**Kick-off: heavy-lift cargo quadcopter**

Contractors who supply masts, huts and slope works by hand want a battery quadcopter that carries 20 kg to places a truck can't reach. We expect to build 40 a year.

**Flying.** It lifts 20 kg from sites up to 3,000 m, with total thrust there of at least 1.7 times its weight. Fully loaded at sea level it hovers for 12 minutes and lands with a fifth of the battery left. Take-off mass stays under 60 kg.

**Battery.** Customers already own the pack: 14 cells, 52 V, 2.2 kWh, 11 kg, 226 mm wide. It drops in from above onto a blade connector and has its own side latches. Crews swap it by hand.

**Load.** A box 380 mm wide, 350 mm long and 300 mm high hangs on slings, and must fit underneath while the aircraft stands on level ground.

**Transport.** Two people carry it. The main body travels in a case of 1,000 x 700 x 650 mm inside, and nothing packed separately is longer than 1,300 mm. Rigging needs no tools. Pieces fitted in the wrong place must not be able to take power.

**Surroundings.** Dust and rain to IP54. It must survive a 3 g landing on one side, with battery but without cargo.

**Cost.** Build cost should stay below 12,000 euros without the battery. At this volume, weigh every tool and mould against 40 sets a year.

**Shop and suppliers.** We are a small drone builder with the usual machine and assembly shop. Around us are firms for castings, mouldings, composites, extrusions, sheet metal, turned and milled work, springs, rubber, printing, coatings and circuit boards, and the normal trade in motors, propellers and connectors.

## Design

**Thrust from one battery**

I start with mass. The cargo is 20 kg and the pack 11 kg, and I allow 21 kg for the aircraft, so it takes off at 52 kg, or 510 N. Each of four rotors hovers at 128 N.

The battery is fixed, so rotor diameter decides the endurance. A 43 inch propeller sweeps 0.92 m², and its ideal hover power is 128 N x 7.5 m/s = 0.96 kW. With a figure of merit of 0.7 and 85% through motor and controller, four need 6.4 kW, or 124 A. I plan on 140 A. That gives 0.8 x 2.2 kWh / (52 V x 140 A) = 14.5 minutes. A 30 inch propeller would pack better, but power rises by 43/30 and the time falls to 10 minutes, which misses the target.

The rotors are direct drive, with a bought 111 x 18 mm motor kit rated at 6.5 N m and 14 N m peak. Hover needs about 5.9 N m. At 14 N m I expect some 300 N at sea level, but I size the structure for 340 N, the thrust at 3,600 rpm if the torque were there. At 3,000 m the air has 0.74 of its density, so 3,600 rpm gives 252 N, and four rotors give 1.98 times the weight.

The blades fold, because a fixed propeller would be 1.08 m across. Each root sits on an M8 bolt between a lower hub and an upper bar, both milled from 7075. With its centre of mass near 200 mm, a 165 g blade pulls about 4.7 kN at full speed, so I hold the bolt at both ends.

**Arms that come off**

The discs must clear each other and the body. With rotor centres at least 1,360 mm apart, neighbouring discs have 276 mm between them, and the front discs pass the deck by 57 mm. The rear of the body belongs to the battery, so the rear arms start well forward and reach 920 mm, the front ones 637 mm.

Folding arms are the obvious choice. But a rear arm extends 998 mm beyond its root to the tip of its lamp, and the root lies 419 mm behind the front of the skids. Folded straight back it makes a package 1,417 mm long, and the case allows 1,000. Clamping the tubes between split blocks would squeeze thin carbon at every rigging. So the arms plug in.

Each arm is a bought 50 x 2 mm carbon tube bonded to a turned 7075 spigot. The spigot's 120 mm tail enters a milled socket with two 16 mm bearing lands, 92 mm apart between centres. Full thrust puts 340 N x 0.92 m = 313 N m into a rear root. At the collar the tail is 43.86 mm outside and 36 mm inside, and sees 69 MPa, against about 500 at yield. Fatigue at the collar's corner, drawn sharp, and at the tail's two pin holes has still to be worked out before release.

A sliding fit has play, and 0.08 mm at the root would rattle at the rotor. An M8 screw with a star knob therefore jacks the tail up against the tops of its lands. 4 N m by hand gives about 4 / (0.2 x 0.008) = 2.5 kN. Beyond that the screw works as a strut, with 340 x 924 / 74 = 4.2 kN at most, or 140 MPa in its 6.2 mm neck. A sprung plunger drops into a second hole by itself, and holds the arm if someone forgets the screw.

The power plug sits in the tail's end and mates on the last 10 mm. One socket design serves all corners. An M4 screw in one of its four side holes codes it, and only that corner's spigot has the matching notch. A wrong arm stops 18 mm short, before its plug makes contact.

The rear arms also carry a bonded stay, whose 24 mm tongue enters a slot beside the battery bay. It shares the bending, but I don't count on it in the sums above.

**Body, bay and skids**

A moulded carbon shell would be light and tight, but its moulds would be spread over 40 sets a year. I choose two 2.5 mm plates, 60 mm apart, with the sockets tabbed, dowelled and screwed between them. The 60 mm leaves 8 mm of metal above and below the 44 mm bore. Carbon laminate would save roughly 0.4 kg a plate. The mass limit doesn't need that and the cost aim argues against it, so the plates are laser-cut 6061.

Under the belly the pack would take the cargo's place, and on the deck it would cover the hatches. It goes into an open bay behind the body, between 6 mm cheeks 248 mm apart. Acetal guides narrow this to 228 mm, and the pack rests on a cross rail and its own connector. Since the pack sits aft, the sling eyes are centred 43 mm ahead of the rotors' centre.

The skids are bent 25 x 2 mm aluminium tube, and they must hold the empty body up in any order of rigging. The front arms alone decide how far forward they reach. The body's 9.5 kg lie 333 mm behind the nose and the two arms' 7 kg 151 mm ahead of it, so the whole centres (9.5 x 333 - 7 x 151) / 16.5 = 128 mm behind the nose. On straight front legs the rubber sleeves could start no nearer to the nose than 154 mm, and the body would tip. So a knee sends each front leg forward, and its sleeve starts 35 mm behind the nose. Two arms on one side leave the least margin, 40 mm: they bring the centre 7.3 x 575 / 16.8 = 250 mm out, and the skids stand 290 mm out.

On one skid at 3 g the legs share 32 x 9.81 x 3 = 942 N, and the rear one, nearer the weight, takes about 61%, or 575 N. Seen from above, it leaves its clamp 154 mm from the middle of its sleeve, so 575 x 154 / 770 mm³ gives 115 MPa, against about 240 at yield. Slit clamps hold the legs and are pinched last, so the frame sets their angle and a bent hoop can be changed.

At 40 a year I pay for no dies. Flat pieces are laser-cut, sockets and mounts milled, shafts and spigots turned, and small covers sintered in nylon powder. Bores that must line up are cut in one pass or drilled in a jig. Motor kits, blades, tubes, connectors and avionics are bought.

**Wiring, weather and vibration**

Two 16 mm² leads for each pole run forward under the cheeks to the distribution board. They carry 70 A each in hover. At the 480 A peak, which lasts seconds, each carries 240 A through a 250 A terminal. That is close to the terminals' rating, so the flight controller cuts the current back after a time that a heating test has still to set. A plus and a minus lead lie together on each side to spare the compass. Every arm has a 150 A fuse, and its leads run inside the tube to a controller just inboard of the motor.

Walls and socket flanges close the body, with sealant in their seams and tab slots. Foam gaskets seal two hatches, and a membrane covers the vent.

The flight controller sits on a 6 mm tray on four soft bellows. With 0.16 kg on 1.2 N/mm it bounces at 13.8 Hz, under half of the lightest hover, about 29 Hz without cargo.

**Assembly and service**

Sockets, posts and horn blocks are screwed to the belly plate first. Then come the nose, bay, skids, cargo rails, other walls and electronics, and the deck closes the body. Arms are built on the bench up to the motor and plugged in, rear pair first. Each stay is bonded while its tongue lies in its slot, and the propellers go on last. In service the hatches reach the flight controller and the battery lugs, and a damaged arm is changed as a unit, though a new rear arm needs its stay bonded in place.

**Against the brief**

The model that follows doesn't yet have the parachute that closes this section, and it stays unreleased until that is in.

- Payload of 20 kg: the arms' roots bear full thrust by static calculation, with fatigue still open; lift and the cargo rails are to be tested.
- Take-off under 60 kg: 52 kg by estimate, to be weighed; the parts as drawn may add 2 to 3 kg, and with the parachute it must stay within 57 kg.
- Thrust at 3,000 m: 1.98 by calculation, or 1.8 at 57 kg, to be tested.
- Hover for 12 minutes: 14.5 by calculation, or 12.6 at 57 kg, to be tested at that mass, along with the motors' heating.
- Carried by two: 21 kg by estimate without the battery, or 26 kg if take-off mass reaches 57 kg, to be weighed.
- Case: the body as drawn fits, at 918 x 625 x 575 mm without arms; to be checked again with the parachute.
- Longest separate piece: met, a rear arm of 1,138 mm with its plug.
- Box underneath: met, if the aircraft is set down over the box. The lowest knob is 348 mm up, the hanging radio aerials leave about 435 mm of width, and the legs about 500 mm of length at the box's top.
- Rigging and battery change without tools: met. Knobs, plungers and blades work by hand, and the 226 mm pack drops between guides 228 mm apart and holds by its own latches.
- Wrong arm takes no power: met, as it stops 18 mm short and the plug mates only on the last 10 mm.
- 3 g landing: the skid tube holds by calculation, also with 37 kg instead of 32, at 133 MPa; the clamps and the whole gear are to be drop-tested.
- IP54: to be tested.
- Cost: not costed, so the 12,000 euros aren't shown; the whole parts list must be priced before release. Aluminium plates, one socket for four corners, bought power parts and no dies serve it; the parachute adds to it.

One need is still missed. A quadcopter can't stay up after losing a rotor. It needs a parachute that stops the motors and opens by itself. Its size and place, lines that clear the rotors and the mast, and a frame that bears its opening pull have to be worked out. Take-off mass must stay within 57 kg, where hover reaches the motors' rated 6.5 N m, so the parachute may weigh 2 kg if the parts as drawn add 3, and more only if the frame gets lighter; near the ground it can't open in time, so people must keep clear until the rotors stand still.

design.py (build123d, millimetres) builds the pieces and their assembly, and ends with product, the parts list, where each made piece names the folder of its shop programs. Its other words: bodies: what moves as one, the first standing still; joins: how the copies of a body hold; joints: a tree, each at 0 in the pose drawn; stops: copies that meet at the end of a range; cables: drawn only; order: each copy with the way it comes from, and how far; show: about six seconds of the product at work; carries: the load of its use; yearly: how many are made in a year; spec: the ratings, loads, sizes and flows of such a product; drives: what moves each axis; tools: tool points with their payload; balances: it walks, flies, swims or balances. Part 1 of 4:

FILE: design.py
"""Heavy-lift cargo quadcopter: plate body, open battery bay, four plug-in arms, direct-drive rotors with folding blades."""
import math

from build123d import *


# ---------------------------------------------------------------- threads and stock
PITCH = {2.5: 0.45, 3: 0.5, 4: 0.7, 5: 0.8, 6: 1.0, 8: 1.25, 12: 1.75}
CORE = {2.5: 2.05, 3: 2.5, 4: 3.3, 5: 4.2, 6: 5.0, 8: 6.8, 12: 10.2}
CLEAR = {2.5: 2.9, 3: 3.4, 4: 4.5, 5: 5.5, 6: 6.6, 8: 8.4}
THIN, PLATE, THICK = 1.5, 2.5, 6
LEAD_IN = 0.5
SUNK_HEAD, SUNK = 2.24 * 3, 0.1  # the head of a countersunk M3 screw, ISO 10642, and how far it lies under the face
SLOT_PLAY = 0.3

# ---------------------------------------------------------------- body
BELLY_Z, GAP = 385, 60
FLOOR_Z = BELLY_Z + PLATE
AXIS_Z = FLOOR_Z + GAP / 2
DECK_Z = FLOOR_Z + GAP
TOP_Z = DECK_Z + PLATE
NOSE_Y, BACK_Y = -478, -119
PLAN = [(130, NOSE_Y), (141, -426), (190, -333), (202, -143), (202, -97), (184, -70), (183, 16), (176, 26), (141, 26), (134, -41), (117, -66), (109, -78), (78, BACK_Y)]
FRONT_HATCH = [(123, NOSE_Y), (123, -399), (128, -387), (126, -369), (55, -332)]
FRONT_OPENING = [(104, -460), (104, -382), (48, -351)]
CENTRE_HATCH = [(48, -293), (88, -236), (88, -181), (63, -161), (61, -148)]
CENTRE_OPENING = [(42, -274), (76, -232), (76, -187), (50, -166)]
GASKET, GASKET_W, GASKET_GAP = 3, 5, 2  # soft closed-cell foam, ASTM D1056 2A1, squeezed by a third at the spacers and a quarter between them
HATCH_T = PLATE  # stiff enough to press the gasket between three screws
CLINCH_D = 5.4
HATCH_Z = TOP_Z + GASKET_GAP
CORNER = 12
CORNER_AT = (118, NOSE_Y + PLATE + CORNER / 2)
CORNER_FRONT_Z, CORNER_SIDE_Z = 14.5, 6.5
BUMPER, BUMPER_FOOT, BUMPER_NECK, BUMPER_SEAT = (18, 12), 5, 13, 3
NOSE_X = CORNER_AT[0] + CORNER / 2
NOSE_WALL_END, NOSE_TAB = -381, (-425, -400)  # each wall ends 0.3 from an arm socket's flange, in a bead of sealant
VENT_X, VENT_PATCH, LOBE_X = 10, (36, 13, 0.3), 17
SIDE_X, SIDE_WALL, SIDE_TAB = 187, (-307, -121), (-231, -173)
POST_D, POST_THREAD = 8, 9
SIDE_POSTS = [(SIDE_X - POST_D / 2, -165), (SIDE_X - POST_D / 2, -287)]
BACK_WALL_Y, BACK_WALL_X, BACK_WING, BACK_ANGLE, BACK_BEND = -124, 79, 66, 52, 2
BACK_TAB = (25, 55)
TAB_H, TAB_SPAN = 1.5, (5, 32)  # the 1 mm over each tab is filled flush with sealant
FRONT_HATCH_SCREW = (0, -340)
CENTRE_HATCH_SCREWS = [(56, -156), (-56, -156), (0, -285)]
HATCH_SCREWS = CENTRE_HATCH_SCREWS + [FRONT_HATCH_SCREW]

# ---------------------------------------------------------------- arms: x runs outward along the tube
FRONT_ROOT, FRONT_ANGLE, FRONT_REACH = (157, -345), -34, 637
REAR_ROOT, REAR_ANGLE, REAR_REACH = (160, -95), 55, 920
TUBE_D, TUBE_BORE = 50, 46
ROWS, ROW_Y = (0, -100), 42  # each arm's socket has two rows of tabs, with a screw at each end and a dowel in the middle
DOWEL_D, DOWEL_SEAT, DOWEL_L, KEY_L, DOWEL_Z = 5, 5.05, 10, 14, GAP / 2 + PLATE + 1
DOWEL_DEPTH, DOWEL_PILOT = GAP / 2 + DOWEL_L - DOWEL_Z, (4.8, 7)  # the dowels are bonded in blind holes, reamed this deep in a flat-bottomed pilot hole
FLANGE_T, FLANGE_W, LAND, TROUGH_W, TROUGH_FILLET, ARM_BORE = 8, 96, 16, 50, 6.5, 44
HARD_COAT, TAIL_PLAY = 0.03, 0.08  # tail and lands are hard anodised, and half of each coat grows outward; the play is what the coats leave
MOUTH_X, TAIL_END, TAIL_D, TAIL_BORE, TAIL_CHAMFER = FLANGE_T / 2, -116, ARM_BORE - TAIL_PLAY - 2 * HARD_COAT, 36, 1.5
COLLAR_D, COLLAR_END = 54, 42
SPIGOT_D, SPIGOT_L, SPIGOT_BORE = 45.8, 75, 38  # 0.1 of glue a side
TUBE_SCREW_X, KEY_NOTCH, LUG_NOTCH, LUG_Y = 70, 21, 13, 10
PEG_PLAY = 0.1  # round whatever clocks an arm, its tube or its pod
CODES = [(1, 1), (-1, 1), (1, -1), (-1, -1)]  # A to D, one for each corner: the side and the level at which its socket has a code screw and its arm a notch
CODE_Z, CODE_NOTCH, CODE_L, CODE_SHANK = 8, 19, 30, 18  # a wrong arm butts on the screw 18 short of home, before its plug mates
BOSS_D, BOSS_Z, INSERT = 22, -41, (12, 12)  # the insert's outer thread and length
LOCK_X, LOCK_Z, LOCK_FLAT, LOCK_SCREW, LOCK_WELL = -78, -21, 16, 8, 13
DOG_HOLE = 4  # too small for the catch's pin, which rides over it
LOCK_DOG, LOCK_PAD, LOCK_RELIEF, LOCK_STUB = (DOG_HOLE - 2 * PEG_PLAY, 2.5), (10, 3), (6.2, 2), (6, 13)  # diameter and length; the pad passes the insert's tapped hole
KNOB_Z, KNOB, KNOB_HUB, KNOB_PIN = BOSS_Z - 2, (40, 26), (14, 13), (2.5, 7)
LOCK_TRAVEL = LOCK_Z - LOCK_PAD[1] - BOSS_Z - INSERT[1]  # until the pad meets the insert, so the screw can't drop out
CATCH_X, CATCH_THREAD, CATCH_PIN, CATCH_TRAVEL = -28, (10, 1, 17), 5, 5  # index plunger M10 x 1
RAMP, RAMP_NOSE = 30, 18.8  # the tail's ramps push the catch's pin aside; the first begins this far under the axis, just above the pin's tip
HOLDER, HOLDER_PLAY, HOLDER_GAP = (37, 12), 0.3, 7  # its seat in the tail
ARM_PULL = 150
STAY_X, STAY_T, STAY_R, STAY_END, TONGUE_END, TONGUE_H = 105, 10, 31, 42, 61, 24
STAY_LIP, STAY_CHAMFER = (56, 5), 1

# ---------------------------------------------------------------- battery bay
BAY_X, CHEEK_Y = 124, (-46, 215)
CHEEK_X = BAY_X + THICK
CHEEK_H = DECK_Z - BELLY_Z
CHEEK_WINDOWS, CHEEK_BAR = [(12, 52), (112, 22)], 13
HORN_PLAN = [(CHEEK_X, -40), (144, -40), (154, -27), (154, 8), (180, 8), (180, 25), (149, 25), (149, 60), (138, 78), (138, 96), (CHEEK_X, 96),
             (CHEEK_X, 78), (143, 57), (144, -22), (CHEEK_X, -22)]
HORN_SCREWS = [(141, -33), (149, -23), (149, -11), (154, 17), (174, 17)]
HORN_BOLTS = [(-31, 8), (-31, -8), (87, 20), (87, -20)]
HORN_SLOT_X, HORN_WEB, HORN_WINDOWS = 163, (143, 154), [(-7, 18, 26), (41, 22, 40)]
RAIL_Y, RAIL_T, RAIL_Z = 52, 8, (399, DECK_Z)
RAIL_ROWS, RAIL_COLUMNS = [(414, 21), (435.5, 15)], [(2, 37), (41, 91), (99, 113)]
RAIL_HOLES, RAIL_HOLE_D = [(39, 403), (39, 443.5)], 3
BULKHEAD_Y = 200
BULKHEAD = [(0, 343), (20, 343), (27, 353), (BAY_X, 353), (BAY_X, DECK_Z), (66, DECK_Z), (61, 460), (0, 460)]
BULKHEAD_WINDOWS = [[(100, 440), (65, 440), (65, 406), (86, 373), (99, 375)], [(50, 411), (25, 411), (19, 398), (19, 368), (70, 368), (70, 382)]]
BULKHEAD_SLOT, BULKHEAD_PORT = (390, 22, 38), (25, 436, 40, 24)
TIE_HOLES = [(15, 390), (15, 357)]
BLOCK = (22, 12, 48)
BLOCK_AT = (BAY_X - BLOCK[0] / 2, BULKHEAD_Y + PLATE + BLOCK[1] / 2, DECK_Z - 27)
BLOCK_FRONT, BLOCK_SIDE_Z = (-5, 19), 8
GUIDE, GUIDE_Y, GUIDE_SCREW_Z, GUIDE_RAMP = (10, 16, 60), 190, 20, 4
SOCKET_BODY, SOCKET_Z, SOCKET_SCREWS = (120, 24, 46), 432, [(54, 7), (54, -16)]
SOCKET_LEAD_X = (22, 36)  # two leads for each pole
CONTACTS, CONTACT_PITCH, CONTACT_GUIDE_X = 12, 6, 39
CARGO_X, CARGO_Y, CARGO_SPAN, CARGO_ANGLE = HORN_SCREWS[-1][0], -64, 162, (20, 3)
CARGO_L, CARGO_GAUGE, CARGO_EYE, CARGO_EYES = CARGO_SPAN + 16, 11, 8, (-18, 18)  # the eyes lie well behind the rear arms' catches, so that no sling runs over a knob

# ---------------------------------------------------------------- landing gear, right side
LEG_D, LEG_WALL, LEG_BEND = 25, 2, 56
SLEEVE_D, SLEEVE_L, SLEEVE_AT = 32, 118, (132, 771)
LEG_TOP, LEG_SHOULDER = (149, -269, BELLY_Z - 11), (147, 154, 417)
LEG_FLANGE, LEG_FLANGE_T, LEG_BOLT, LEG_SOCKET_W, LEG_DEPTH = (50, 54), 8, (17, 22), 33, 50
LEG_PLATE = (38, 23)  # how far the doubler inside reaches toward the body's middle, and outward
LEG_OFFSET = 6.5  # the tube's end lies this far off the flange's middle
SHOE_W, SHOE_BASE, SHOE_DEPTH, SHOE_BEND, SHOE_EDGE = 36, (-9, 27), 48, 15, 8
SHOE_BOLTS, SHOE_THREAD = [(x, y) for x in (2, 20) for y in (13.5, -13.5)], 7
GRIP_BACK, GRIP_LUG, GRIP_OFFSET, GRIP_SCREWS = 16.5, 21.5, 16.5, (7, 20)  # the slit clamps on the legs, from their axis and their mouth
GRIP_SAW, GRIP_SLIT = 50, (10, 24)  # the saw's diameter; how near it comes to the axis, and how far in from the mouth
HOOP = [LEG_TOP, (184.25, -302.25, 284.5), (288, -575, SLEEVE_D / 2), (298, 440, SLEEVE_D / 2), LEG_SHOULDER]  # the knee sends the front leg forward, so that the body stands with its front arms alone
LEG_BORE = LEG_D + 0.1

# ---------------------------------------------------------------- pod: origin on the tube's axis under the rotor
MOUNT_X, MOUNT_R, MOUNT_BORE = (-45, 55), 28.5, TUBE_D + 0.1
WING_X, WING_Y, WING_Z, MOUNT_TOP = 25, 40, 24, 32
BAND_END, BAND_R, MOUNT_FILLET = 33, 30, 6.5
PINCH_Y, PINCH_Z, PINCH_X, PINCH_DEPTH, SLIT = 10, -33, (-35, -6, 24), (39, 47), 2
MOUNT_FOOT, MOUNT_WINDOW, MOUNT_WINDOW_X = (18, 3), (10, 32, 4), 24  # the foot's half width and thickness; the windows that show the tube: width, height, corner
TUBE_END = 39
PEG_X, PEG, PEG_DOG = 9, (5, 8), (3.5, 2.5)  # dog-point screws in holes of the tube set the pod's place and stand its rotor upright
MOTOR_SCREWS = [(sx * 14, sy * 34.5) for sx in (1, -1) for sy in (1, -1)]
MOTOR_D, BELL_Z, RING_TOP, WINDOW_Z, MOTOR_TOP, CAP_T = 120, 37, 66, 68, 77, 2.5
RING_BORE, POLES, MAGNET = 116.4, 42, (2.2, 7, 20)
VANES, VANE_T, VANE_R, VANE_FILLET, CAP_BOSS, CAP_BOSS_Z = 24, 2.5, 47, 3, 46, 73.5
RIM_R, RIM_L, RIM_FIT = 56, 4.5, 0.08  # the cap's unbroken rim is this tight in the magnet ring
WINDOW, CAP_HOLES = (14, 62), (36, 3)  # a window's diameter and the radius of its centre; the holes' radius and diameter
STATOR_D, STATOR_BORE, STATOR_Z, STATOR_H, SLOTS = 111, 80, 42, 18, 36
CARRIER_D, CARRIER_HUB, CARRIER_TOP, CARRIER_WEB, CARRIER_LIP = 86, 40, 67, 46, 27
CARRIER_VENTS = (8, 29, 14)  # count, radius, diameter
AIR_WAYS, AIR_DEPTH = (45, 90, 135, 225, 270, 315), 8.5  # grooves in the mount under the vents that it covers
BEARING_BORE, BEARING_D, BEARING_W, BALL_CIRCLE, BALL_D = 15, 32, 9, 23.5, 4.8  # 6002
JOURNAL, HOUSING = BEARING_BORE + 0.01, BEARING_D + 0.02  # m5 and H7: the upper outer ring is bonded against the lip, the lower one floats
PILOT_H, PILOT_BORE, UPPER_Z = 2, 27, 56
PRELOAD, PRELOAD_H = (31.6, 26.4, 0.4), 1.6  # a wave washer presses the lower outer ring with 50 N at this height
LOWER_Z = MOUNT_TOP + PILOT_H + PRELOAD_H
SPACER_L = UPPER_Z - LOWER_Z - BEARING_W
SHAFT_SEAT, SHAFT_TOP, SHAFT_THREAD, RETAINER = 18, MOTOR_TOP + 3, 12, (19, 2.5)
SHAFT_PILOT, SHAFT_FLANGE = SHAFT_SEAT - 0.02, (44, 5.5)  # the pilot centres cap and hub, and both are screwed to the flange
CAP_SCREWS = [(x, y) for s in (17, -17) for x, y in ((s, 0), (0, s))]
HUB_T, HUB_D, HUB_END, HUB_WAIST = 12, 44, 28, 20
HUB_SCREWS = [(sx * 11, sy * 14) for sx in (1, -1) for sy in (1, -1)]
PIVOT_X, ROOT_R, ROOT_T, WASHER_T, BLADE_BORE, SLEEVE_BORE = 42, 20, 14, 1, 12, 8.2
BLADE_SLEEVE = BLADE_BORE - 0.25  # a moulded running fit
BLADE_SPRING, SPRING_GAP = (27, 13, 0.4), 0.7  # a curved washer presses each root with 60 N
BLADE_GAP = ROOT_T + 2 * WASHER_T + SPRING_GAP
BLADE_Z = MOTOR_TOP + HUB_T + WASHER_T + ROOT_T / 2
BAR_Z = MOTOR_TOP + HUB_T + BLADE_GAP
BAR_T, BAR_END, BAR_RIB = 5, 30, (66, 10, 3)
HUB_POST, BLADE_FOLD = (43, 14), 94
# distance from the pivot, trailing edge, leading edge, thickness, pitch angle
BLADE = [(8, -17, 17, 12, 0), (22, -18, 18, 12, 4), (36, -21, 22, 11.5, 10), (52, -29, 29, 11, 16), (70, -38, 35, 10.5, 20), (90, -46, 39, 10, 21), (110, -50, 41, 9.5, 21),
         (134, -50, 40, 9, 18), (162, -46, 37, 8, 16), (200, -40, 31, 7, 13), (250, -33, 26, 6, 11), (300, -28, 22, 5, 9.5), (350, -25, 20, 4.4, 8), (400, -22, 18, 3.8, 7),
         (445, -19, 15, 3.2, 6.5), (478, -16, 12, 2.8, 6), (500, -12, 7, 2, 6)]
ESC_X, ESC, ESC_Z, ESC_WALL = -145, (116, 48, 24), 29, 2.5
ESC_SCREWS = [(sx * 53, sy * 19.5) for sx in (1, -1) for sy in (1, -1)]
BOARD_T, HEAVY_T = 1.6, 2  # the lamp board, and the two heavy-copper boards
ESC_BOARD, ESC_TONGUE, ESC_LEDGE, BOARD_THREAD, BOARD_BOSS = (96, 41), (53, 27), 17, 4.8, 6.5
ESC_BOARD_SCREWS = [(x, sy * 17.2) for x in (-10, 44) for sy in (1, -1)]
THERMAL_PAD, HEAT_RIBS, BRIDGE_X = (10, 35, 1), (4.5, 26), 17.4  # a rib and a pad over each row of transistors, and the phase leads between the rows
PAD_SQUEEZE = 0.25  # of the pad's thickness; about half of it is left when the board has bowed
ESC_CEILING, RIB_Z = 20.5, ESC_LEDGE + (1 - PAD_SQUEEZE) * THERMAL_PAD[2]
FIN_H, FIN_T, FIN_PITCH, FIN_COUNT, FIN_START = 7, 2.5, (6.5, 5.5), (8, 7), -46
CROWN, CROWN_W, CROWN_BEVEL, FIN_GAP = (6, 37), 40, 3, 4
SADDLE_T, SADDLE_END, CLAMP_X, CLAMP_Y, CLAMP_BAND, CLAMP_WALL = 8, 81, 28, 29.5, 14, 3
CLAMP_ARCH, CLAMP_LIP, BOND_GAP = 7, 2.5, 0.02
CAN_POCKET, POCKET_R, SADDLE_PIN = (-49, -13, 40, 2.5), 4.5, (30, 4, 8)  # room for the capacitors; the dowel that enters the tube
WIRE_SLOT, SEAL_T, SEAL_SQUEEZE = (-5, 34, 22), 8, 1.2
SUPPLY_D, SIGNAL_D, LAMP_LEAD_D, PHASE_D = 6, 3, 2.5, 4
SUPPLY_PAD, SIGNAL_PAD, LAMP_PAD, PHASE_ROW = (-10, 5.5), (-3.7, 4.6), (-3.7, -4), 12  # where the leads meet the controller board
SUPPLY_HOLE, PHASE_HOLE = 4.4, 4.2
PHASE_Y, PHASE_BODY, PHASE_MOUTH, PHASE_LOW = 6, (12, 22, 9), 60, 3  # the motor's plug and socket; its leads pass this low under the bell
PHASE_KEY = [(-9.5, -3), (7.5, -3), (9.5, -1), (9.5, 3), (-9.5, 3)]
COVER_L, COVER_W, COVER_H, COVER_SCREW = 23, 32, 27, (70, 20)
LENS_RIM, LENS_BASE, LENS_TIP, LENS_H, LENS_WALL, LENS_SCREW_X = (57, 3), 50, 32, 23, 2, 47
LAMP_D, LAMP_Z, LAMP_SCREW = 35, 3, 13

# ---------------------------------------------------------------- mast and aerials
MAST_Y, MAST_D, MAST_Z, FOOT_SCREW, FOOT_T, FOOT_BOSS = -438, 8, (458, 534), 17, 3, (14, 30)
FOOT_Z = HATCH_Z + HATCH_T
TEE_Z, PUCK_Z, PUCK_D, PUCK_H = 540, 556, 66, 19
ROD_D, ROD_X, ROD_RISE, ROD_L, ROD_BEND = 5, (6, 53), 22, 52, 15
DISC_AT, DISC = (105, 562), (27, 13)
PUCK_LEAD, PUCK_PORT = (-16, -420), 11
AERIAL_Y, AERIAL_SWING, AERIAL_STUB, WHIP_L = {1: -248, -1: -190}, {1: 33, -1: 0}, 35, 150

# ---------------------------------------------------------------- electrics, all inside the body
STANDOFF_H = 20  # puts the power sockets on the arms' axes
POWER_Z = FLOOR_Z + STANDOFF_H
POWER_PLAN = [(40, -284), (60, -261), (99, -211), (73, -192), (58, -166)]
POWER_SCREWS = [(0, -254), (52, -244), (-52, -244), (52, -180), (-52, -180)]
POWER_MOUTH, PLUG, PLUG_PITCH, SHROUD = -130, (25, 30, 16), 14, (27, 13)
TERMINAL_X, TERMINAL_Y, TERMINAL, TERMINAL_PINS, LUG_T, WAVE = (17, 40), -180, (13, 10), (5, 2.54, 1.475), 2, 0.5  # plus inside and minus outside; pins: a side, pitch, hole
FEED_Z, FEED_D = POWER_Z + HEAVY_T + TERMINAL[1] + 4, 8
SMALL_GROMMET, LARGE_GROMMET = (11, 3, 14, 1.5), (14, FEED_D, 18, 2)  # hole, bore, flange and its thickness: split grommets, in holes that pass the plugs and lugs
FEED_HOLES = [(s * x, LARGE_GROMMET[0]) for s in (1, -1) for x in TERMINAL_X] + [(0, SMALL_GROMMET[0])]
AUX_AT, SENSE_AT = [(10, -278), (20, -278)], (-12, -278)  # small sockets on the power board: JST XH for the regulators' feeds, JST GH for the voltage sense, so that its lead fits no feed
PLUG_KEY = [(-13.5, -6), (10.5, -6), (13.5, -3), (13.5, 3), (10.5, 6), (-13.5, 6)]
TRAY, TRAY_Y, DAMPER_AT, DAMPER = (112, 56), -385, (28, 16), (12, 16)  # the dampers stand within the tray's radii of gyration
PILOT_BOX, PILOT_PORTS = (84, 44, 16), (-30, -18, -6, 6, 18, 30)
MODULE, MODULE_X, MODULE_Y, MODULE_SCREW = (28, 50, 14), (75, 106), -432, 19

UP = (Align.CENTER, Align.CENTER, Align.MIN)
DOWN = (Align.CENTER, Align.CENTER, Align.MAX)
SIDES = (1, -1)


# ================================================================ places
def facing(point, direction):
    """A place at point whose z axis looks along direction."""
    return Location(Plane(origin=point, z_dir=direction))


def both(points):
    """The points and their reflections across the centre plane."""
    return [(s * p[0], *p[1:]) for s in SIDES for p in points]


def closed(half):
    """A whole outline from its right half."""
    return half + [(-x, y) for x, y in reversed(half) if x]


def arm_place(root, angle, side):
    return Pos(side * root[0], root[1], AXIS_Z) * Rot(0, 0, angle if side > 0 else 180 - angle)


def point(place, x=0, y=0, z=0):
    return tuple((place * Pos(x, y, z)).position)


def way(place, x=0, y=0, z=0):
    return tuple(((place * Pos(x, y, z)).position - place.position).normalized())


def polar(radius, angle):
    return Vector(radius, 0).rotate(Axis.Z, angle)


ARM_NAMES = ["front right", "front left", "rear right", "rear left"]
ARM_SIDES = [1, -1, 1, -1]
ARMS = [arm_place(FRONT_ROOT, FRONT_ANGLE, s) for s in SIDES] + [arm_place(REAR_ROOT, REAR_ANGLE, s) for s in SIDES]
REACHES = [FRONT_REACH, FRONT_REACH, REAR_REACH, REAR_REACH]
SPINS = [-1, 1, 1, -1]  # 1 is anticlockwise from above
HUB_ANGLES = [37, -52, -51, 38]
PODS = [arm * Pos(reach, 0, 0) for arm, reach in zip(ARMS, REACHES)]
ROTORS = [Pos(pod.position) * Rot(0, 0, angle) for pod, angle in zip(PODS, HUB_ANGLES)]
PIVOTS = [[rotor * Rot(0, 0, a) * Pos(PIVOT_X, 0, 0) for a in (0, 180)] for rotor in ROTORS]
CONTROLLERS = [pod * Pos(ESC_X, 0, ESC_Z) for pod in PODS]
LAMPS = [pod * Pos(MOUNT_X[1], 0, 0) * Rot(0, 90, 0) for pod in PODS]
POSTS = both(SIDE_POSTS)
ROW_SCREWS = [point(arm, x, s * ROW_Y)[:2] for arm in ARMS for x in ROWS for s in SIDES]
DOWELS = [point(arm, x)[:2] for arm in ARMS for x in ROWS]
DOWEL_PLACES = [facing((x, 0, s * GAP / 2), (0, 0, s)) for x, s in ((ROWS[0], 1), (ROWS[0], -1), (ROWS[1], -1))]
CODE_PLACES = [facing((ROWS[1], side * FLANGE_W / 2, level * CODE_Z), (0, side, 0)) for side, level in CODES]
DECK_SCREWS = POSTS + ROW_SCREWS + both(HORN_SCREWS)
FLOOR_SCREWS = POSTS + ROW_SCREWS + both(HORN_SCREWS[:-1])
LEG_WAY = (Vector(HOOP[1]) - Vector(HOOP[0])).normalized()
LEG_LEAN = math.degrees(math.acos(-LEG_WAY.Z))
LEG_HEADING = math.degrees(math.atan2(LEG_WAY.Y, LEG_WAY.X))
LEG_SOCKETS = [Pos(s * LEG_TOP[0], LEG_TOP[1], BELLY_Z) * Rot(0, 0, LEG_HEADING if s > 0 else 180 - LEG_HEADING) * Pos(LEG_OFFSET, 0, 0) for s in SIDES]
SQUARE = [(1, 1), (1, -1), (-1, 1), (-1, -1)]
LEG_SCREWS = [point(socket, a * LEG_BOLT[0], b * LEG_BOLT[1])[:2] for socket in LEG_SOCKETS for a, b in SQUARE]
HEEL_WAY = (Vector(HOOP[3]) - Vector(LEG_SHOULDER)).normalized()
SHOE_RISE, SHOE_SEAT = math.degrees(math.asin(HEEL_WAY.X)), LEG_SHOULDER[0] - CHEEK_X
SHOE_GRIP = Pos(0, 0, SHOE_SEAT) * Rot(0, -SHOE_RISE, 0) * Pos(SHOE_DEPTH, 0, 0)  # a clamp's mouth: x runs down the leg, and the slit lies toward -z
LEG_GRIP = Pos(-LEG_OFFSET, 0, LEG_TOP[2] - BELLY_Z) * Rot(0, 90 - LEG_LEAN, 0) * Pos(LEG_DEPTH, 0, 0)
SHOE_CROWN = point(SHOE_GRIP, 0, 0, GRIP_BACK)[::2]
SHOE_HEEL = (SHOE_BASE[0], SHOE_CROWN[1] - (SHOE_CROWN[0] - SHOE_BASE[0]) * math.tan(math.radians(SHOE_RISE)))
SHOES = [Location(Plane((s * CHEEK_X, *LEG_SHOULDER[1:]), (0, HEEL_WAY.Y, HEEL_WAY.Z), (s, 0, 0))) for s in SIDES]
SHOE_SCREWS = [point(SHOES[0], x, y)[1:] for x, y in SHOE_BOLTS]
RUNNER = (Vector(HOOP[3]) - Vector(HOOP[2])).normalized()
CARGO_BOLTS = [(CARGO_X, CARGO_Y + s * CARGO_SPAN / 2) for s in SIDES]
DAMPERS = [(a * DAMPER_AT[0], TRAY_Y + b * DAMPER_AT[1]) for a, b in SQUARE]
TRAY_Z = FLOOR_Z + DAMPER[1]
MODULE_SCREWS = [(x, y + s * MODULE_SCREW) for x, y in both([(x, MODULE_Y) for x in MODULE_X]) for s in SIDES]
FOOT_SCREWS = [(polar(FOOT_SCREW, a).X, MAST_Y + polar(FOOT_SCREW, a).Y) for a in (0, 90, 180, 270)]
ROD_PATH = [Vector(ROD_X[0], 0, 0), Vector(ROD_X[1], 0, 0), Vector(ROD_X[1], 0, 0) + Vector(ROD_L, 0, 0).rotate(Axis.Y, -ROD_RISE)]
ROD_WAY = (ROD_PATH[2] - ROD_PATH[1]).normalized()
BOARD_TOP = POWER_Z + HEAVY_T
TERMINALS = both([(x, TERMINAL_Y) for x in TERMINAL_X])
SOCKET_Y = BULKHEAD_Y + PLATE + SOCKET_BODY[1] / 2
PIN_ROWS = [(k - (FIN_COUNT[1] - 1) / 2) * FIN_PITCH[1] for k in range(FIN_COUNT[1])]
PIN_COLUMNS = [FIN_START + FIN_T / 2 + k * FIN_PITCH[0] for k in range(FIN_COUNT[0])]


# ================================================================ features that recur
def bore(d, depth):
    """A plain hole down from each current place."""
    Cylinder(d / 2, depth, align=DOWN, mode=Mode.SUBTRACT)


def tapped(size, depth):
    """A blind thread down from each current place, with the tap drill's run-out under it."""
    bore(size, depth)
    bore(CORE[size], depth + 2 * PITCH[size])


def lead_in(d, size=LEAD_IN):
    """A chamfer on the mouth of a bore at each current place."""
    Cone(d / 2, d / 2 + size, size, align=DOWN, mode=Mode.SUBTRACT)


def countersunk(depth):
    """A hole for a countersunk M3 screw down from each current place."""
    bore(CLEAR[3], depth)
    lead_in(CLEAR[3], (SUNK_HEAD - CLEAR[3]) / 2 + SUNK)


def holes(points, d):
    with Locations(*points):
        Circle(d / 2, mode=Mode.SUBTRACT)


def outline(points, radius, mode=Mode.ADD):
    """A polygon with rounded corners in the current sketch."""
    area = sum(a[0] * b[1] - a[1] * b[0] for a, b in zip(points, points[1:] + points[:1]))
    face = Face(Wire.make_polygon(points if area > 0 else points[::-1]))
    add(face.fillet_2d(radius, face.vertices()) if radius else face, mode=mode)


def span(x0, x1, y0, y1, mode=Mode.ADD):
    """A rectangle between limits in the current sketch."""
    with Locations(((x0 + x1) / 2, (y0 + y1) / 2)):
        Rectangle(abs(x1 - x0), abs(y1 - y0), mode=mode)


def slot(x0, x1, y0, y1):
    """The slot for a tab of these limits."""
    with Locations(((x0 + x1) / 2, (y0 + y1) / 2)):
        Rectangle(abs(x1 - x0) + SLOT_PLAY, abs(y1 - y0) + SLOT_PLAY, mode=Mode.SUBTRACT)


def frame_slots():
    """Slots for the tabs of arm sockets and side walls, and the dowels' seats, alike in both plates."""
    holes(DOWELS, DOWEL_SEAT)
    for arm in ARMS:
        with Locations(*[Pos(0, 0, -AXIS_Z) * arm * Pos(x, s * sum(TAB_SPAN) / 2, 0) for x in ROWS for s in SIDES]):
            Rectangle(THICK + SLOT_PLAY, TAB_SPAN[1] - TAB_SPAN[0] + SLOT_PLAY, mode=Mode.SUBTRACT)
    for s in SIDES:
        slot(s * SIDE_X, s * (SIDE_X + PLATE), *SIDE_TAB)


def corners_near(sketch, test):
    return [v for v in sketch.vertices() if test(v.X, v.Y)]


def ring(outer, inner, height, edge=0.0):
    with BuildPart() as piece:
        Cylinder(outer / 2, height, align=UP)
        Cylinder(inner / 2, height, align=UP, mode=Mode.SUBTRACT)
        if edge:
            chamfer(piece.edges().filter_by(GeomType.CIRCLE), edge)
    return piece.part


# ================================================================ body
def make_deck():
    with BuildPart() as deck:
        with BuildSketch():
            outline(closed(PLAN), 5)
            outline(closed(FRONT_OPENING), 8, Mode.SUBTRACT)
            outline(closed(CENTRE_OPENING), 8, Mode.SUBTRACT)
            frame_slots()
            holes(DECK_SCREWS + both([CORNER_AT]), CLEAR[4])
            holes(HATCH_SCREWS, CLINCH_D)
        extrude(amount=PLATE)
    return deck.part


def make_belly_plate():
    with BuildPart() as plate:
        with BuildSketch():
            outline(closed(PLAN), 5)
            with Locations(*both([(LOBE_X, NOSE_Y)])):
                RectangleRounded(20, 10, 4)
            frame_slots()
            for s in SIDES:
                slot(s * NOSE_X, s * (NOSE_X + PLATE), *NOSE_TAB)
                slot(s * BACK_TAB[0], s * BACK_TAB[1], BACK_WALL_Y - THIN, BACK_WALL_Y)
            holes(FLOOR_SCREWS + both(CARGO_BOLTS + [CORNER_AT]), CLEAR[4])
            holes([point(arm, x)[:2] for arm in ARMS for x in (LOCK_X, CATCH_X)], BOSS_D + 0.5)
            holes(LEG_SCREWS, CLEAR[5])
            holes(POWER_SCREWS + DAMPERS + MODULE_SCREWS, CLEAR[3])
        extrude(amount=PLATE)
    return plate.part


def hatch(plan, screws, mast=False):
    with BuildPart() as piece:
        with BuildSketch():
            outline(closed(plan), 3)
            holes(screws, CLEAR[4])
            if mast:
                holes(FOOT_SCREWS, CLEAR[3])
                holes([(0, MAST_Y)], MAST_D - 2)
                holes([PUCK_LEAD], SMALL_GROMMET[0])
        extrude(amount=HATCH_T)
    return piece.part


def make_front_hatch():
    return hatch(FRONT_HATCH, both([CORNER_AT]) + [FRONT_HATCH_SCREW], mast=True)


def make_centre_hatch():
    return hatch(CENTRE_HATCH, CENTRE_HATCH_SCREWS)


def gasket(opening):
    """A narrow band, so that three screws can squeeze it all round."""
    with BuildPart() as piece:
        with BuildSketch():
            outline(closed(opening), 8)
            offset(amount=GASKET_W)
            outline(closed(opening), 8, Mode.SUBTRACT)
        extrude(amount=GASKET)
    return piece.part


def make_front_gasket():
    return gasket(FRONT_OPENING)


def make_centre_gasket():
    return gasket(CENTRE_OPENING)


def make_hatch_spacer():
    return ring(POST_D, CLEAR[4], GASKET_GAP)


def make_front_wall():
    with BuildPart() as wall:
        with BuildSketch():
            Rectangle(2 * (NOSE_X + PLATE), GAP)
            holes(both([(CORNER_AT[0], s * CORNER_FRONT_Z) for s in SIDES]), CLEAR[4])
            with Locations(*both([(VENT_X, -GAP / 2)])):
                SlotOverall(16, 4, rotation=90, mode=Mode.SUBTRACT)
        extrude(amount=PLATE)
    return wall.part


def make_vent_patch():  # lets air through the front wall's slots, but no dust or water
    with BuildPart() as patch:
        Box(VENT_PATCH[0], VENT_PATCH[2], VENT_PATCH[1], align=(Align.CENTER, Align.MIN, Align.MIN))
    return patch.part


def make_nose_wall():
    with BuildPart() as wall:
        with BuildSketch():
            span(NOSE_Y + PLATE, NOSE_WALL_END, -GAP / 2, GAP / 2)
            span(*NOSE_TAB, -GAP / 2 - TAB_H, 0)
            holes([(CORNER_AT[1], s * CORNER_SIDE_Z) for s in SIDES], CLEAR[4])
        extrude(amount=PLATE)
    return wall.part


def side_wall(side):
    with BuildPart() as wall:
        with BuildSketch():
            span(*SIDE_WALL, -GAP / 2, GAP / 2)
            span(*SIDE_TAB, -GAP / 2 - TAB_H, GAP / 2 + TAB_H)
            holes([(AERIAL_Y[side], 0)], 6.5)  # SMA bulkhead socket
        extrude(amount=PLATE)
    return wall.part


def make_right_wall():
    return side_wall(1)


def make_left_wall():
    return side_wall(-1)


def make_back_wall():
    tip = Vector(BACK_WALL_X, 0) + polar(BACK_WING, BACK_ANGLE)
    with BuildPart() as wall:
        with BuildSketch(Plane.XY.offset(-GAP / 2)):
            with BuildLine():
                FilletPolyline((-tip.X, tip.Y), (-BACK_WALL_X, 0), (BACK_WALL_X, 0), tip, radius=BACK_BEND)
                offset(amount=THIN, side=Side.RIGHT, kind=Kind.INTERSECTION)
            make_face()
        extrude(amount=GAP)
        with BuildSketch(Plane.XZ):
            for s in SIDES:
                span(s * BACK_TAB[0], s * BACK_TAB[1], -GAP / 2 - TAB_H, 0)
        extrude(amount=THIN)
        with BuildSketch(Plane.XZ):
            for x, d in FEED_HOLES:
                with Locations((x, FEED_Z - AXIS_Z)):
                    Circle(d / 2)
        extrude(amount=THIN, mode=Mode.SUBTRACT)
    return wall.part


def make_post():
    with BuildPart() as post:
        Cylinder(POST_D / 2, GAP)
        chamfer(post.edges().filter_by(GeomType.CIRCLE), LEAD_IN)
        with Locations(*[facing((0, 0, s * GAP / 2), (0, 0, s)) for s in SIDES]):
            tapped(4, POST_THREAD)
    return post.part


def make_corner_post():
    with BuildPart() as post:
        Box(CORNER, CORNER, GAP)
        with Locations(*[facing((0, 0, s * GAP / 2), (0, 0, s)) for s in SIDES]):
            tapped(4, POST_THREAD)
        with Locations(*[facing((0, -CORNER / 2, s * CORNER_FRONT_Z), (0, -1, 0)) for s in SIDES],
                       *[facing((CORNER / 2, 0, s * CORNER_SIDE_Z), (1, 0, 0)) for s in SIDES]):
            bore(4, CORNER)
    return post.part


# ================================================================ battery bay
def make_horn_block():
    with BuildPart() as block:
        with BuildSketch() as plan:
            outline(HORN_PLAN, 0)
            inside = [(154, 8), (149, 25), (143, 57), (144, -22), (138, 78)]
            fillet(corners_near(plan, lambda x, y: (round(x), round(y)) in inside), 5)
        extrude(amount=GAP / 2, both=True)
        with BuildSketch(Plane.YZ.offset(HORN_SLOT_X)):  # takes the stay's tongue
            span(0, 30, -TONGUE_H / 2 - 0.1, TONGUE_H / 2 + 0.1)
        extrude(amount=30, mode=Mode.SUBTRACT)
        with BuildSketch(Plane.YZ.offset(CHEEK_X)):
            for y, width, height in HORN_WINDOWS:
                with Locations((y, 0)):
                    RectangleRounded(width, height, 5)
        extrude(amount=30, mode=Mode.SUBTRACT)
        with Locations(*[facing((x, y, s * GAP / 2), (0, 0, s)) for x, y in HORN_SCREWS for s in SIDES]):
            tapped(4, POST_THREAD)
        with Locations(*[facing((CHEEK_X, y, z), (-1, 0, 0)) for y, z in HORN_BOLTS]):
            tapped(5, 10)
    return block.part


def make_cheek():
    with BuildPart() as cheek:
        with BuildSketch():
            outline([(CHEEK_Y[0], BELLY_Z), (CHEEK_Y[1], BELLY_Z), (CHEEK_Y[1], DECK_Z), (CHEEK_Y[0], DECK_Z)], 4)
            for y, width in CHEEK_WINDOWS:
                with Locations((y, BELLY_Z + CHEEK_H / 2)):
                    RectangleRounded(width, CHEEK_H - 2 * CHEEK_BAR, 8, mode=Mode.SUBTRACT)
            holes([(y, AXIS_Z + z) for y, z in HORN_BOLTS], CLEAR[5])
            holes([(RAIL_Y, z) for z, _ in RAIL_ROWS] + [(BLOCK_AT[1], BLOCK_AT[2] + s * BLOCK_SIDE_Z) for s in SIDES], CLEAR[4])
            holes(SHOE_SCREWS, CLEAR[5])
            holes([(GUIDE_Y, AXIS_Z + s * GUIDE_SCREW_Z) for s in SIDES], 4)
        extrude(amount=THICK)
    return cheek.part


def make_cross_rail():
    with BuildPart() as rail:
        with BuildSketch():
            span(-BAY_X, BAY_X, *RAIL_Z)
            for z, height in RAIL_ROWS:
                for x0, x1 in RAIL_COLUMNS:
                    with Locations(*both([((x0 + x1) / 2, z)])):
                        RectangleRounded(x1 - x0, height, min(x1 - x0, height) / 2 - 0.5, mode=Mode.SUBTRACT)
            holes(both(RAIL_HOLES), RAIL_HOLE_D)
        extrude(amount=RAIL_T / 2, both=True)
        with Locations(*[facing((s * BAY_X, z, 0), (s, 0, 0)) for s in SIDES for z, _ in RAIL_ROWS]):
            bore(4, BAY_X - RAIL_COLUMNS[-1][1] + 2)
    return rail.part


def make_bulkhead():
    with BuildPart() as bulkhead:
        with BuildSketch():
            outline(closed(BULKHEAD[1:-1]), 3)
            for s in SIDES:
                for window in BULKHEAD_WINDOWS:
                    outline([(s * x, z) for x, z in window], 6, Mode.SUBTRACT)
            with Locations((0, BULKHEAD_SLOT[0])):
                RectangleRounded(*BULKHEAD_SLOT[1:], 5, mode=Mode.SUBTRACT)
            with Locations(*both([BULKHEAD_PORT[:2]])):
                RectangleRounded(*BULKHEAD_PORT[2:], 4, mode=Mode.SUBTRACT)
            holes(both([(x, SOCKET_Z + z) for x, z in SOCKET_SCREWS]), CLEAR[5])
            holes(both([(BLOCK_AT[0] + BLOCK_FRONT[0], BLOCK_AT[2] + s * BLOCK_FRONT[1]) for s in SIDES]), CLEAR[4])
            holes(both(TIE_HOLES), 4)
        extrude(amount=PLATE)
    return bulkhead.part


def make_corner_block():
    with BuildPart() as block:
        Box(*BLOCK)
        with Locations(*[facing((BLOCK_FRONT[0], -BLOCK[1] / 2, s * BLOCK_FRONT[1]), (0, -1, 0)) for s in SIDES]):
            bore(4, BLOCK[1])
        with Locations(*[facing((BLOCK[0] / 2, 0, s * BLOCK_SIDE_Z), (1, 0, 0)) for s in SIDES]):
            tapped(4, 12)
    return block.part


def make_battery_guide():
    """Lies on the cheek at z = 0; its ramp leads the pack in from above."""
    with BuildPart() as guide:
        Box(GUIDE[1], GUIDE[2], GUIDE[0], align=UP)
        chamfer(guide.edges().filter_by(Axis.X).group_by(Axis.Z)[-1], GUIDE_RAMP)
        with Locations(*[(0, s * GUIDE_SCREW_Z, GUIDE[0]) for s in SIDES]):
            bore(CLEAR[4], GUIDE[0])
            bore(8, 4)
    return guide.part


def make_battery_socket():
    width, depth, height = SOCKET_BODY
    with BuildPart() as socket:
        Box(width, depth, height)
        chamfer(socket.edges().filter_by(Axis.Y), 2)
        with Locations((0, 0, height / 2)):
            Box(84, 18, 2, align=UP)
            with Locations((0, 10.5, 0)):
                Box(40, 3, 17, align=UP)
        with Locations(*both([(x, 0, -height / 2) for x in SOCKET_LEAD_X])):
            Cylinder(6, 3, align=DOWN)
        with Locations(*[facing((x, -depth / 2, z), (0, -1, 0)) for x, z in both(SOCKET_SCREWS)]):
            bore(5, 10)
    return socket.part


def make_battery_contacts():
    with BuildPart() as contacts:
        Box(2 * CONTACT_GUIDE_X + 4, 12, 1, align=UP)
        with GridLocations(CONTACT_PITCH, 1, CONTACTS, 1):
            Box(2.5, 12, 11, align=UP)
        with Locations(*both([(CONTACT_GUIDE_X, 0, 0)])):
            Cone(2, 1, 15, align=UP)
    return contacts.part


def make_cargo_rail():
    leg, wall = CARGO_ANGLE
    with BuildPart() as rail:
        with BuildSketch(Plane.YZ):
            span(0, leg, 0, wall)
            span(0, wall, 0, leg)
        extrude(amount=CARGO_L / 2, both=True)
        with Locations(*[(s * CARGO_SPAN / 2, CARGO_GAUGE, wall) for s in SIDES]):
            bore(CLEAR[4], wall)
        with Locations(*[facing((x, 0, CARGO_GAUGE), (0, -1, 0)) for x in CARGO_EYES]):  # eyes for the load's shackles
            bore(CARGO_EYE, wall)
    return rail.part


# ================================================================ landing gear
def skid(side):
    with BuildPart() as hoop:
        with BuildLine() as path:
            FilletPolyline(*[(side * x, y, z) for x, y, z in HOOP], radius=LEG_BEND)
        with BuildSketch(Plane(origin=path.line @ 0, z_dir=path.line % 0)):
            Circle(LEG_D / 2)
            Circle(LEG_D / 2 - LEG_WALL, mode=Mode.SUBTRACT)
        sweep()
    return hoop.part


def make_right_skid():
    return skid(1)


def make_left_skid():
    return skid(-1)


def leg_clamp(mouth, depth):
    """A leg's bore with its floor, slit along one side, and two pinch screws across the slit."""
    with Locations(mouth * Rot(0, 90, 0)):
        bore(LEG_BORE, depth)
        lead_in(LEG_BORE)
    with BuildSketch(Plane(mouth * Rot(90, 0, 0)), mode=Mode.PRIVATE) as cut:
        with Locations((0, -GRIP_SLIT[0] - GRIP_SAW / 2)):
            SlotCenterToCenter(2 * GRIP_SLIT[1], GRIP_SAW)
    extrude(cut.sketch, amount=SLIT / 2, both=True, mode=Mode.SUBTRACT)
    with Locations(*[mouth * facing((-x, -LEG_D, -GRIP_OFFSET), (0, -1, 0)) for x in GRIP_SCREWS]):
        bore(CLEAR[5], LEG_D)
        bore(5, 2 * LEG_D)


def make_leg_socket():
    half, lug = LEG_FLANGE[0] / 2, point(LEG_GRIP, 0, 0, -GRIP_LUG)[::2]
    knee = (-half, lug[1] + (lug[0] + half) / math.tan(math.radians(LEG_LEAN)))
    with BuildPart() as socket:
        with BuildSketch(Plane.XZ):
            outline([(-half, 0), (half, 0), (half, -LEG_FLANGE_T), point(LEG_GRIP, 0, 0, GRIP_BACK)[::2], lug, knee], 0)
        extrude(amount=LEG_SOCKET_W / 2, both=True)
        Box(*LEG_FLANGE, LEG_FLANGE_T, align=DOWN)
        with Locations(*[(a * LEG_BOLT[0], b * LEG_BOLT[1], 0) for a, b in SQUARE]):
            bore(CLEAR[5], LEG_FLANGE_T)
        leg_clamp(LEG_GRIP, LEG_DEPTH)
    return socket.part


def make_leg_plate():  # doubles the belly plate over the socket and holds its threads
    with BuildPart() as plate:
        with BuildSketch():
            outline([(x, s * LEG_FLANGE[1] / 2) for x, s in ((-LEG_PLATE[0], -1), (LEG_PLATE[1], -1), (LEG_PLATE[1], 1), (-LEG_PLATE[0], 1))], 6)
            holes([(a * LEG_BOLT[0], b * LEG_BOLT[1]) for a, b in SQUARE], 5)
        extrude(amount=THICK)
    return plate.part


def make_leg_shoe():
    """Lies on the cheek at z = 0; the rear leg is clamped in its slanted bore."""
    with BuildPart() as shoe:
        with BuildSketch(Plane.XZ) as side:
            outline([(SHOE_BASE[0], 0), (SHOE_BASE[1], 0), point(SHOE_GRIP, 0, 0, -GRIP_LUG)[::2], SHOE_CROWN, SHOE_HEEL], 0)
            fillet(corners_near(side.sketch_local, lambda x, y: x < 0 < y), SHOE_BEND)
        extrude(amount=SHOE_W / 2, both=True)
        fillet([e for e in shoe.edges() if abs(e.center().Y) > 1 and e.center().Z > 1 and e.center().X < SHOE_BASE[1]], SHOE_EDGE)
        leg_clamp(SHOE_GRIP, SHOE_DEPTH)
        with Locations(*[facing((x, y, 0), (0, 0, -1)) for x, y in SHOE_BOLTS]):
            tapped(5, SHOE_THREAD)
    return shoe.part


def make_skid_sleeve():
    return ring(SLEEVE_D, 0.97 * LEG_D, SLEEVE_L, 1)  # stretched on

# ================================================================ arm root
def make_arm_socket():
    """Two bored flanges, one at each row, on a trough that guides the arm's tail from the one to the other."""
    with BuildPart() as socket:
        with BuildSketch() as plan:
            with Locations(*[(x, 0) for x in ROWS]):
                Rectangle(FLANGE_T, FLANGE_W)
            span(*ROWS, -TROUGH_W / 2, TROUGH_W / 2)
            fillet(corners_near(plan, lambda x, y: abs(y) < TROUGH_W / 2 + 0.1), TROUGH_FILLET)
        extrude(amount=GAP / 2, both=True)
        with BuildSketch():  # open above the axis, between the lands
            span(ROWS[1] - FLANGE_T / 2 + LAND, MOUTH_X - LAND, -FLANGE_W, FLANGE_W)
        extrude(amount=GAP, mode=Mode.SUBTRACT)
        with Locations(*[(x, a * sum(TAB_SPAN) / 2, b * GAP / 2) for x in ROWS for a, b in SQUARE]):
            Box(THICK, TAB_SPAN[1] - TAB_SPAN[0], 2 * TAB_H)
        with Locations((LOCK_X, 0, BOSS_Z), (CATCH_X, 0, BOSS_Z)):  # these pass through the belly plate
            Cylinder(BOSS_D / 2, -BOSS_Z - GAP / 2, align=UP)
        with Locations(facing((MOUTH_X, 0, 0), (1, 0, 0))):
            bore(ARM_BORE, FLANGE_T - ROWS[1])
            lead_in(ARM_BORE, 1)
        with Locations(*[facing((x, a * ROW_Y, b * GAP / 2), (0, 0, b)) for x in ROWS for a, b in SQUARE]):
            tapped(4, POST_THREAD)
        with Locations(*DOWEL_PLACES):
            bore(DOWEL_SEAT, DOWEL_DEPTH)
            bore(*DOWEL_PILOT)
        with Locations((ROWS[1], 0, GAP / 2)):  # the key is bonded here, and reaches into the bore
            bore(DOWEL_SEAT, GAP / 2)
        with Locations(*CODE_PLACES):  # the corner's code screw takes one of these
            bore(CLEAR[4], CODE_SHANK)
            bore(4, FLANGE_W / 2)
        with Locations((LOCK_X, 0, 0)):
            bore(LOCK_WELL, -BOSS_Z - INSERT[1])
            bore(INSERT[0], -BOSS_Z)
        with Locations((CATCH_X, 0, 0)):
            bore(CATCH_THREAD[0], -BOSS_Z)
    return socket.part


def arm_spigot(side, level):
    """Its z axis is the arm's, and +x is the underside. The tail plugs into the socket as far as the collar; the tube is bonded on beyond."""
    tip, tail, spigot, run = COLLAR_END + SPIGOT_L, TAIL_D / 2, SPIGOT_D / 2, 1 / math.tan(math.radians(RAMP))
    notches = [(Plane.YZ, LUG_Y, LUG_NOTCH, -1), (Plane.YZ, 0, KEY_NOTCH, -1), (Plane.XZ, -level * CODE_Z, CODE_NOTCH, -side)]
    with BuildPart() as piece:
        with BuildSketch(Plane.XZ):
            outline([(HOLDER[0] / 2, TAIL_END), (tail - TAIL_CHAMFER, TAIL_END), (tail, TAIL_END + TAIL_CHAMFER), (tail, MOUTH_X), (COLLAR_D / 2, MOUTH_X), (COLLAR_D / 2, COLLAR_END),
                     (spigot, COLLAR_END), (spigot, tip - 1), (spigot - 1, tip), (SPIGOT_BORE / 2 + 1, tip), (SPIGOT_BORE / 2, tip - 1), (SPIGOT_BORE / 2, MOUTH_X + 1), (TAIL_BORE / 2, MOUTH_X),
                     (TAIL_BORE / 2, TAIL_END + HOLDER[1]), (HOLDER[0] / 2, TAIL_END + HOLDER[1])], 0)
        revolve(axis=Axis.Z)
        for plane, across, length, toward in notches:  # for the plug holder's lug, the socket's key and the corner's code screw
            with BuildSketch(plane):
                with Locations((across, TAIL_END)):
                    SlotOverall(2 * length, DOWEL_D + PEG_PLAY, rotation=90)
            extrude(amount=toward * COLLAR_D, mode=Mode.SUBTRACT)
        with BuildSketch(Plane.XZ):  # the ramp at the tail's end, and the lock screw's seat with a ramp at each end
            rim, half = ARM_BORE / 2, LOCK_FLAT / 2
            outline([(RAMP_NOSE, TAIL_END), (rim, TAIL_END), (rim, TAIL_END + run * (rim - RAMP_NOSE))], 0)
            outline([(x, LOCK_X + s * (half + run * (x + LOCK_Z))) for x, s in ((-LOCK_Z, -1), (rim, -1), (rim, 1), (-LOCK_Z, 1))], 0)
        extrude(amount=tail, both=True, mode=Mode.SUBTRACT)
        with Locations(facing((-LOCK_Z, 0, LOCK_X), (1, 0, 0))):
            bore(DOG_HOLE, tail)
        with Locations(facing((tail, 0, CATCH_X), (1, 0, 0))):
            bore(CATCH_PIN + 3 * PEG_PLAY, tail)
        with Locations(facing((spigot, 0, TUBE_SCREW_X), (1, 0, 0)), *[facing((s * spigot, 0, STAY_X), (s, 0, 0)) for s in SIDES]):
            bore(4, spigot)
    return piece.part


def make_arm_spigot_a():
    return arm_spigot(*CODES[0])


def make_arm_spigot_b():
    return arm_spigot(*CODES[1])


def make_arm_spigot_c():
    return arm_spigot(*CODES[2])


def make_arm_spigot_d():
    return arm_spigot(*CODES[3])


def make_lock_screw():
    """Its pad, at z = 0, jacks the arm's tail up against both lands, and its dog stands in the tail's hole."""
    end = KNOB_Z - LOCK_Z
    with BuildPart() as screw:
        Cylinder(LOCK_DOG[0] / 2, LOCK_DOG[1], align=UP)
        chamfer(screw.edges().sort_by(Axis.Z)[-1], LEAD_IN)
        Cylinder(LOCK_PAD[0] / 2, LOCK_PAD[1], align=DOWN)
        Cylinder(LOCK_RELIEF[0] / 2, -end, align=DOWN)
        with Locations((0, 0, end)):
            Cylinder(LOCK_SCREW / 2, -end - LOCK_PAD[1] - LOCK_RELIEF[1], align=UP)
            chamfer(screw.edges().sort_by(Axis.Z)[0], LEAD_IN)
            Cylinder(LOCK_STUB[0] / 2 - 0.02, LOCK_STUB[1], align=DOWN)
        chamfer(screw.edges().sort_by(Axis.Z)[0], LEAD_IN)
        with Locations((0, 0, end - KNOB_PIN[1])):
            Cylinder(KNOB_PIN[0] / 2, LOCK_SCREW, rotation=(0, 90, 0), mode=Mode.SUBTRACT)
    return screw.part


def make_plug_holder():
    """Lies as the spigot does, from the tail's end inward. It is open on top, to slip over the leads behind their plug."""
    with BuildPart() as holder:
        with BuildSketch():
            Circle((HOLDER[0] - HOLDER_PLAY) / 2)
            RectangleRounded(SHROUD[1] + 2 * HOLDER_PLAY, SHROUD[0] + 2 * HOLDER_PLAY, 5, mode=Mode.SUBTRACT)
            span(-HOLDER[0], 0, -HOLDER_GAP / 2, HOLDER_GAP / 2, Mode.SUBTRACT)
        extrude(amount=HOLDER[1])
        with BuildSketch():  # its lug clocks it in the tail
            span(-TAIL_D, -SHROUD[1], LUG_Y - (DOWEL_D - HOLDER_PLAY) / 2, LUG_Y + (DOWEL_D - HOLDER_PLAY) / 2)
            Circle(TAIL_D / 2 - 1, mode=Mode.INTERSECT)
        extrude(amount=HOLDER[1] - 2)
    return holder.part


def make_stay():
    """Bonded on a rear tube while its tongue lies in the horn block's slot; the tongue hands the lift to the block."""
    with BuildPart() as stay:
        with BuildSketch() as plan:
            Circle(STAY_R)
            outline([(0, -STAY_R), (10, -STAY_R), (STAY_END, 3 - STAY_R), (STAY_END, STAY_R - 3), (10, STAY_R), (0, STAY_R)], 0)
            outline([(0, -TONGUE_H / 2), (TONGUE_END - 2, -TONGUE_H / 2), (TONGUE_END, 1 - TONGUE_H / 2), (TONGUE_END, TONGUE_H / 2 - 1), (TONGUE_END - 2, TONGUE_H / 2), (0, TONGUE_H / 2)], 0)
            fillet(corners_near(plan, lambda x, y: abs(x - STAY_END) < 0.1 and abs(y) < TONGUE_H / 2 + 0.1), 3.5)
        extrude(amount=STAY_T / 2, both=True)
        chamfer(stay.edges().group_by(Axis.Z)[-1], STAY_CHAMFER)
        Cylinder(STAY_LIP[0] / 2, STAY_T / 2 + STAY_LIP[1], align=UP)
        with Locations((0, 0, STAY_T / 2 + STAY_LIP[1])):
            bore(TUBE_D + 0.2, STAY_T + STAY_LIP[1])
            lead_in(TUBE_D + 0.2)
        with Locations(*[facing((0, s * STAY_R, 0), (0, s, 0)) for s in SIDES]):
            bore(CLEAR[4], STAY_R)
    return stay.part


def tube(reach, stay_sides=()):
    """All its holes are drilled in one jig, so that they clock spigot, controller and pod to each other."""
    rotor = reach - COLLAR_END
    with BuildPart() as piece:
        with BuildSketch(Plane.YZ):
            Circle(TUBE_D / 2)
            Circle(TUBE_BORE / 2, mode=Mode.SUBTRACT)
        extrude(amount=rotor + TUBE_END)
        with Locations(facing((TUBE_SCREW_X - COLLAR_END, 0, -TUBE_D / 2), (0, 0, -1)), (rotor + ESC_X + SADDLE_PIN[0], 0, TUBE_D / 2)):
            bore(SADDLE_PIN[1] + PEG_PLAY, TUBE_D / 2)
        with Locations(*[facing((rotor + a * PEG_X, b * TUBE_D / 2, 0), (0, b, 0)) for a, b in SQUARE]):
            bore(PEG_DOG[0] + PEG_PLAY, TUBE_D / 2)
        for s in stay_sides:
            with Locations(facing((STAY_X - COLLAR_END, 0, s * TUBE_D / 2), (0, 0, s))):
                bore(CLEAR[4], TUBE_D / 2)
        with BuildSketch():  # the leads rise here into the controller
            with Locations((rotor + ESC_X + WIRE_SLOT[0], 0)):
                RectangleRounded(*WIRE_SLOT[1:], 7)
        extrude(amount=TUBE_D, mode=Mode.SUBTRACT)
    return piece.part


def make_front_tube():
    return tube(FRONT_REACH)


def make_rear_tube():
    return tube(REAR_REACH, SIDES)


# ================================================================ motor
def mount_section(radius, pinch=0, wings=False, foot=False):
    with BuildSketch() as section:
        Circle(radius)
        if pinch:
            span(-PINCH_Y, PINCH_Y, -pinch, 0)
            fillet(corners_near(section, lambda x, y: abs(abs(x) - PINCH_Y) < 0.1 and -radius < y < 0), MOUNT_FILLET)
        if foot:
            span(-MOUNT_FOOT[0], MOUNT_FOOT[0], -pinch, MOUNT_FOOT[1] - pinch)
            fillet(corners_near(section, lambda x, y: abs(abs(x) - PINCH_Y) < 0.1 and abs(y + pinch - MOUNT_FOOT[1]) < 0.1), MOUNT_FILLET)
        if wings:
            span(-WING_Y, WING_Y, WING_Z, MOUNT_TOP)
            fillet(corners_near(section, lambda x, y: abs(x) < radius and abs(y - WING_Z) < 0.1), MOUNT_FILLET)
    return section.sketch
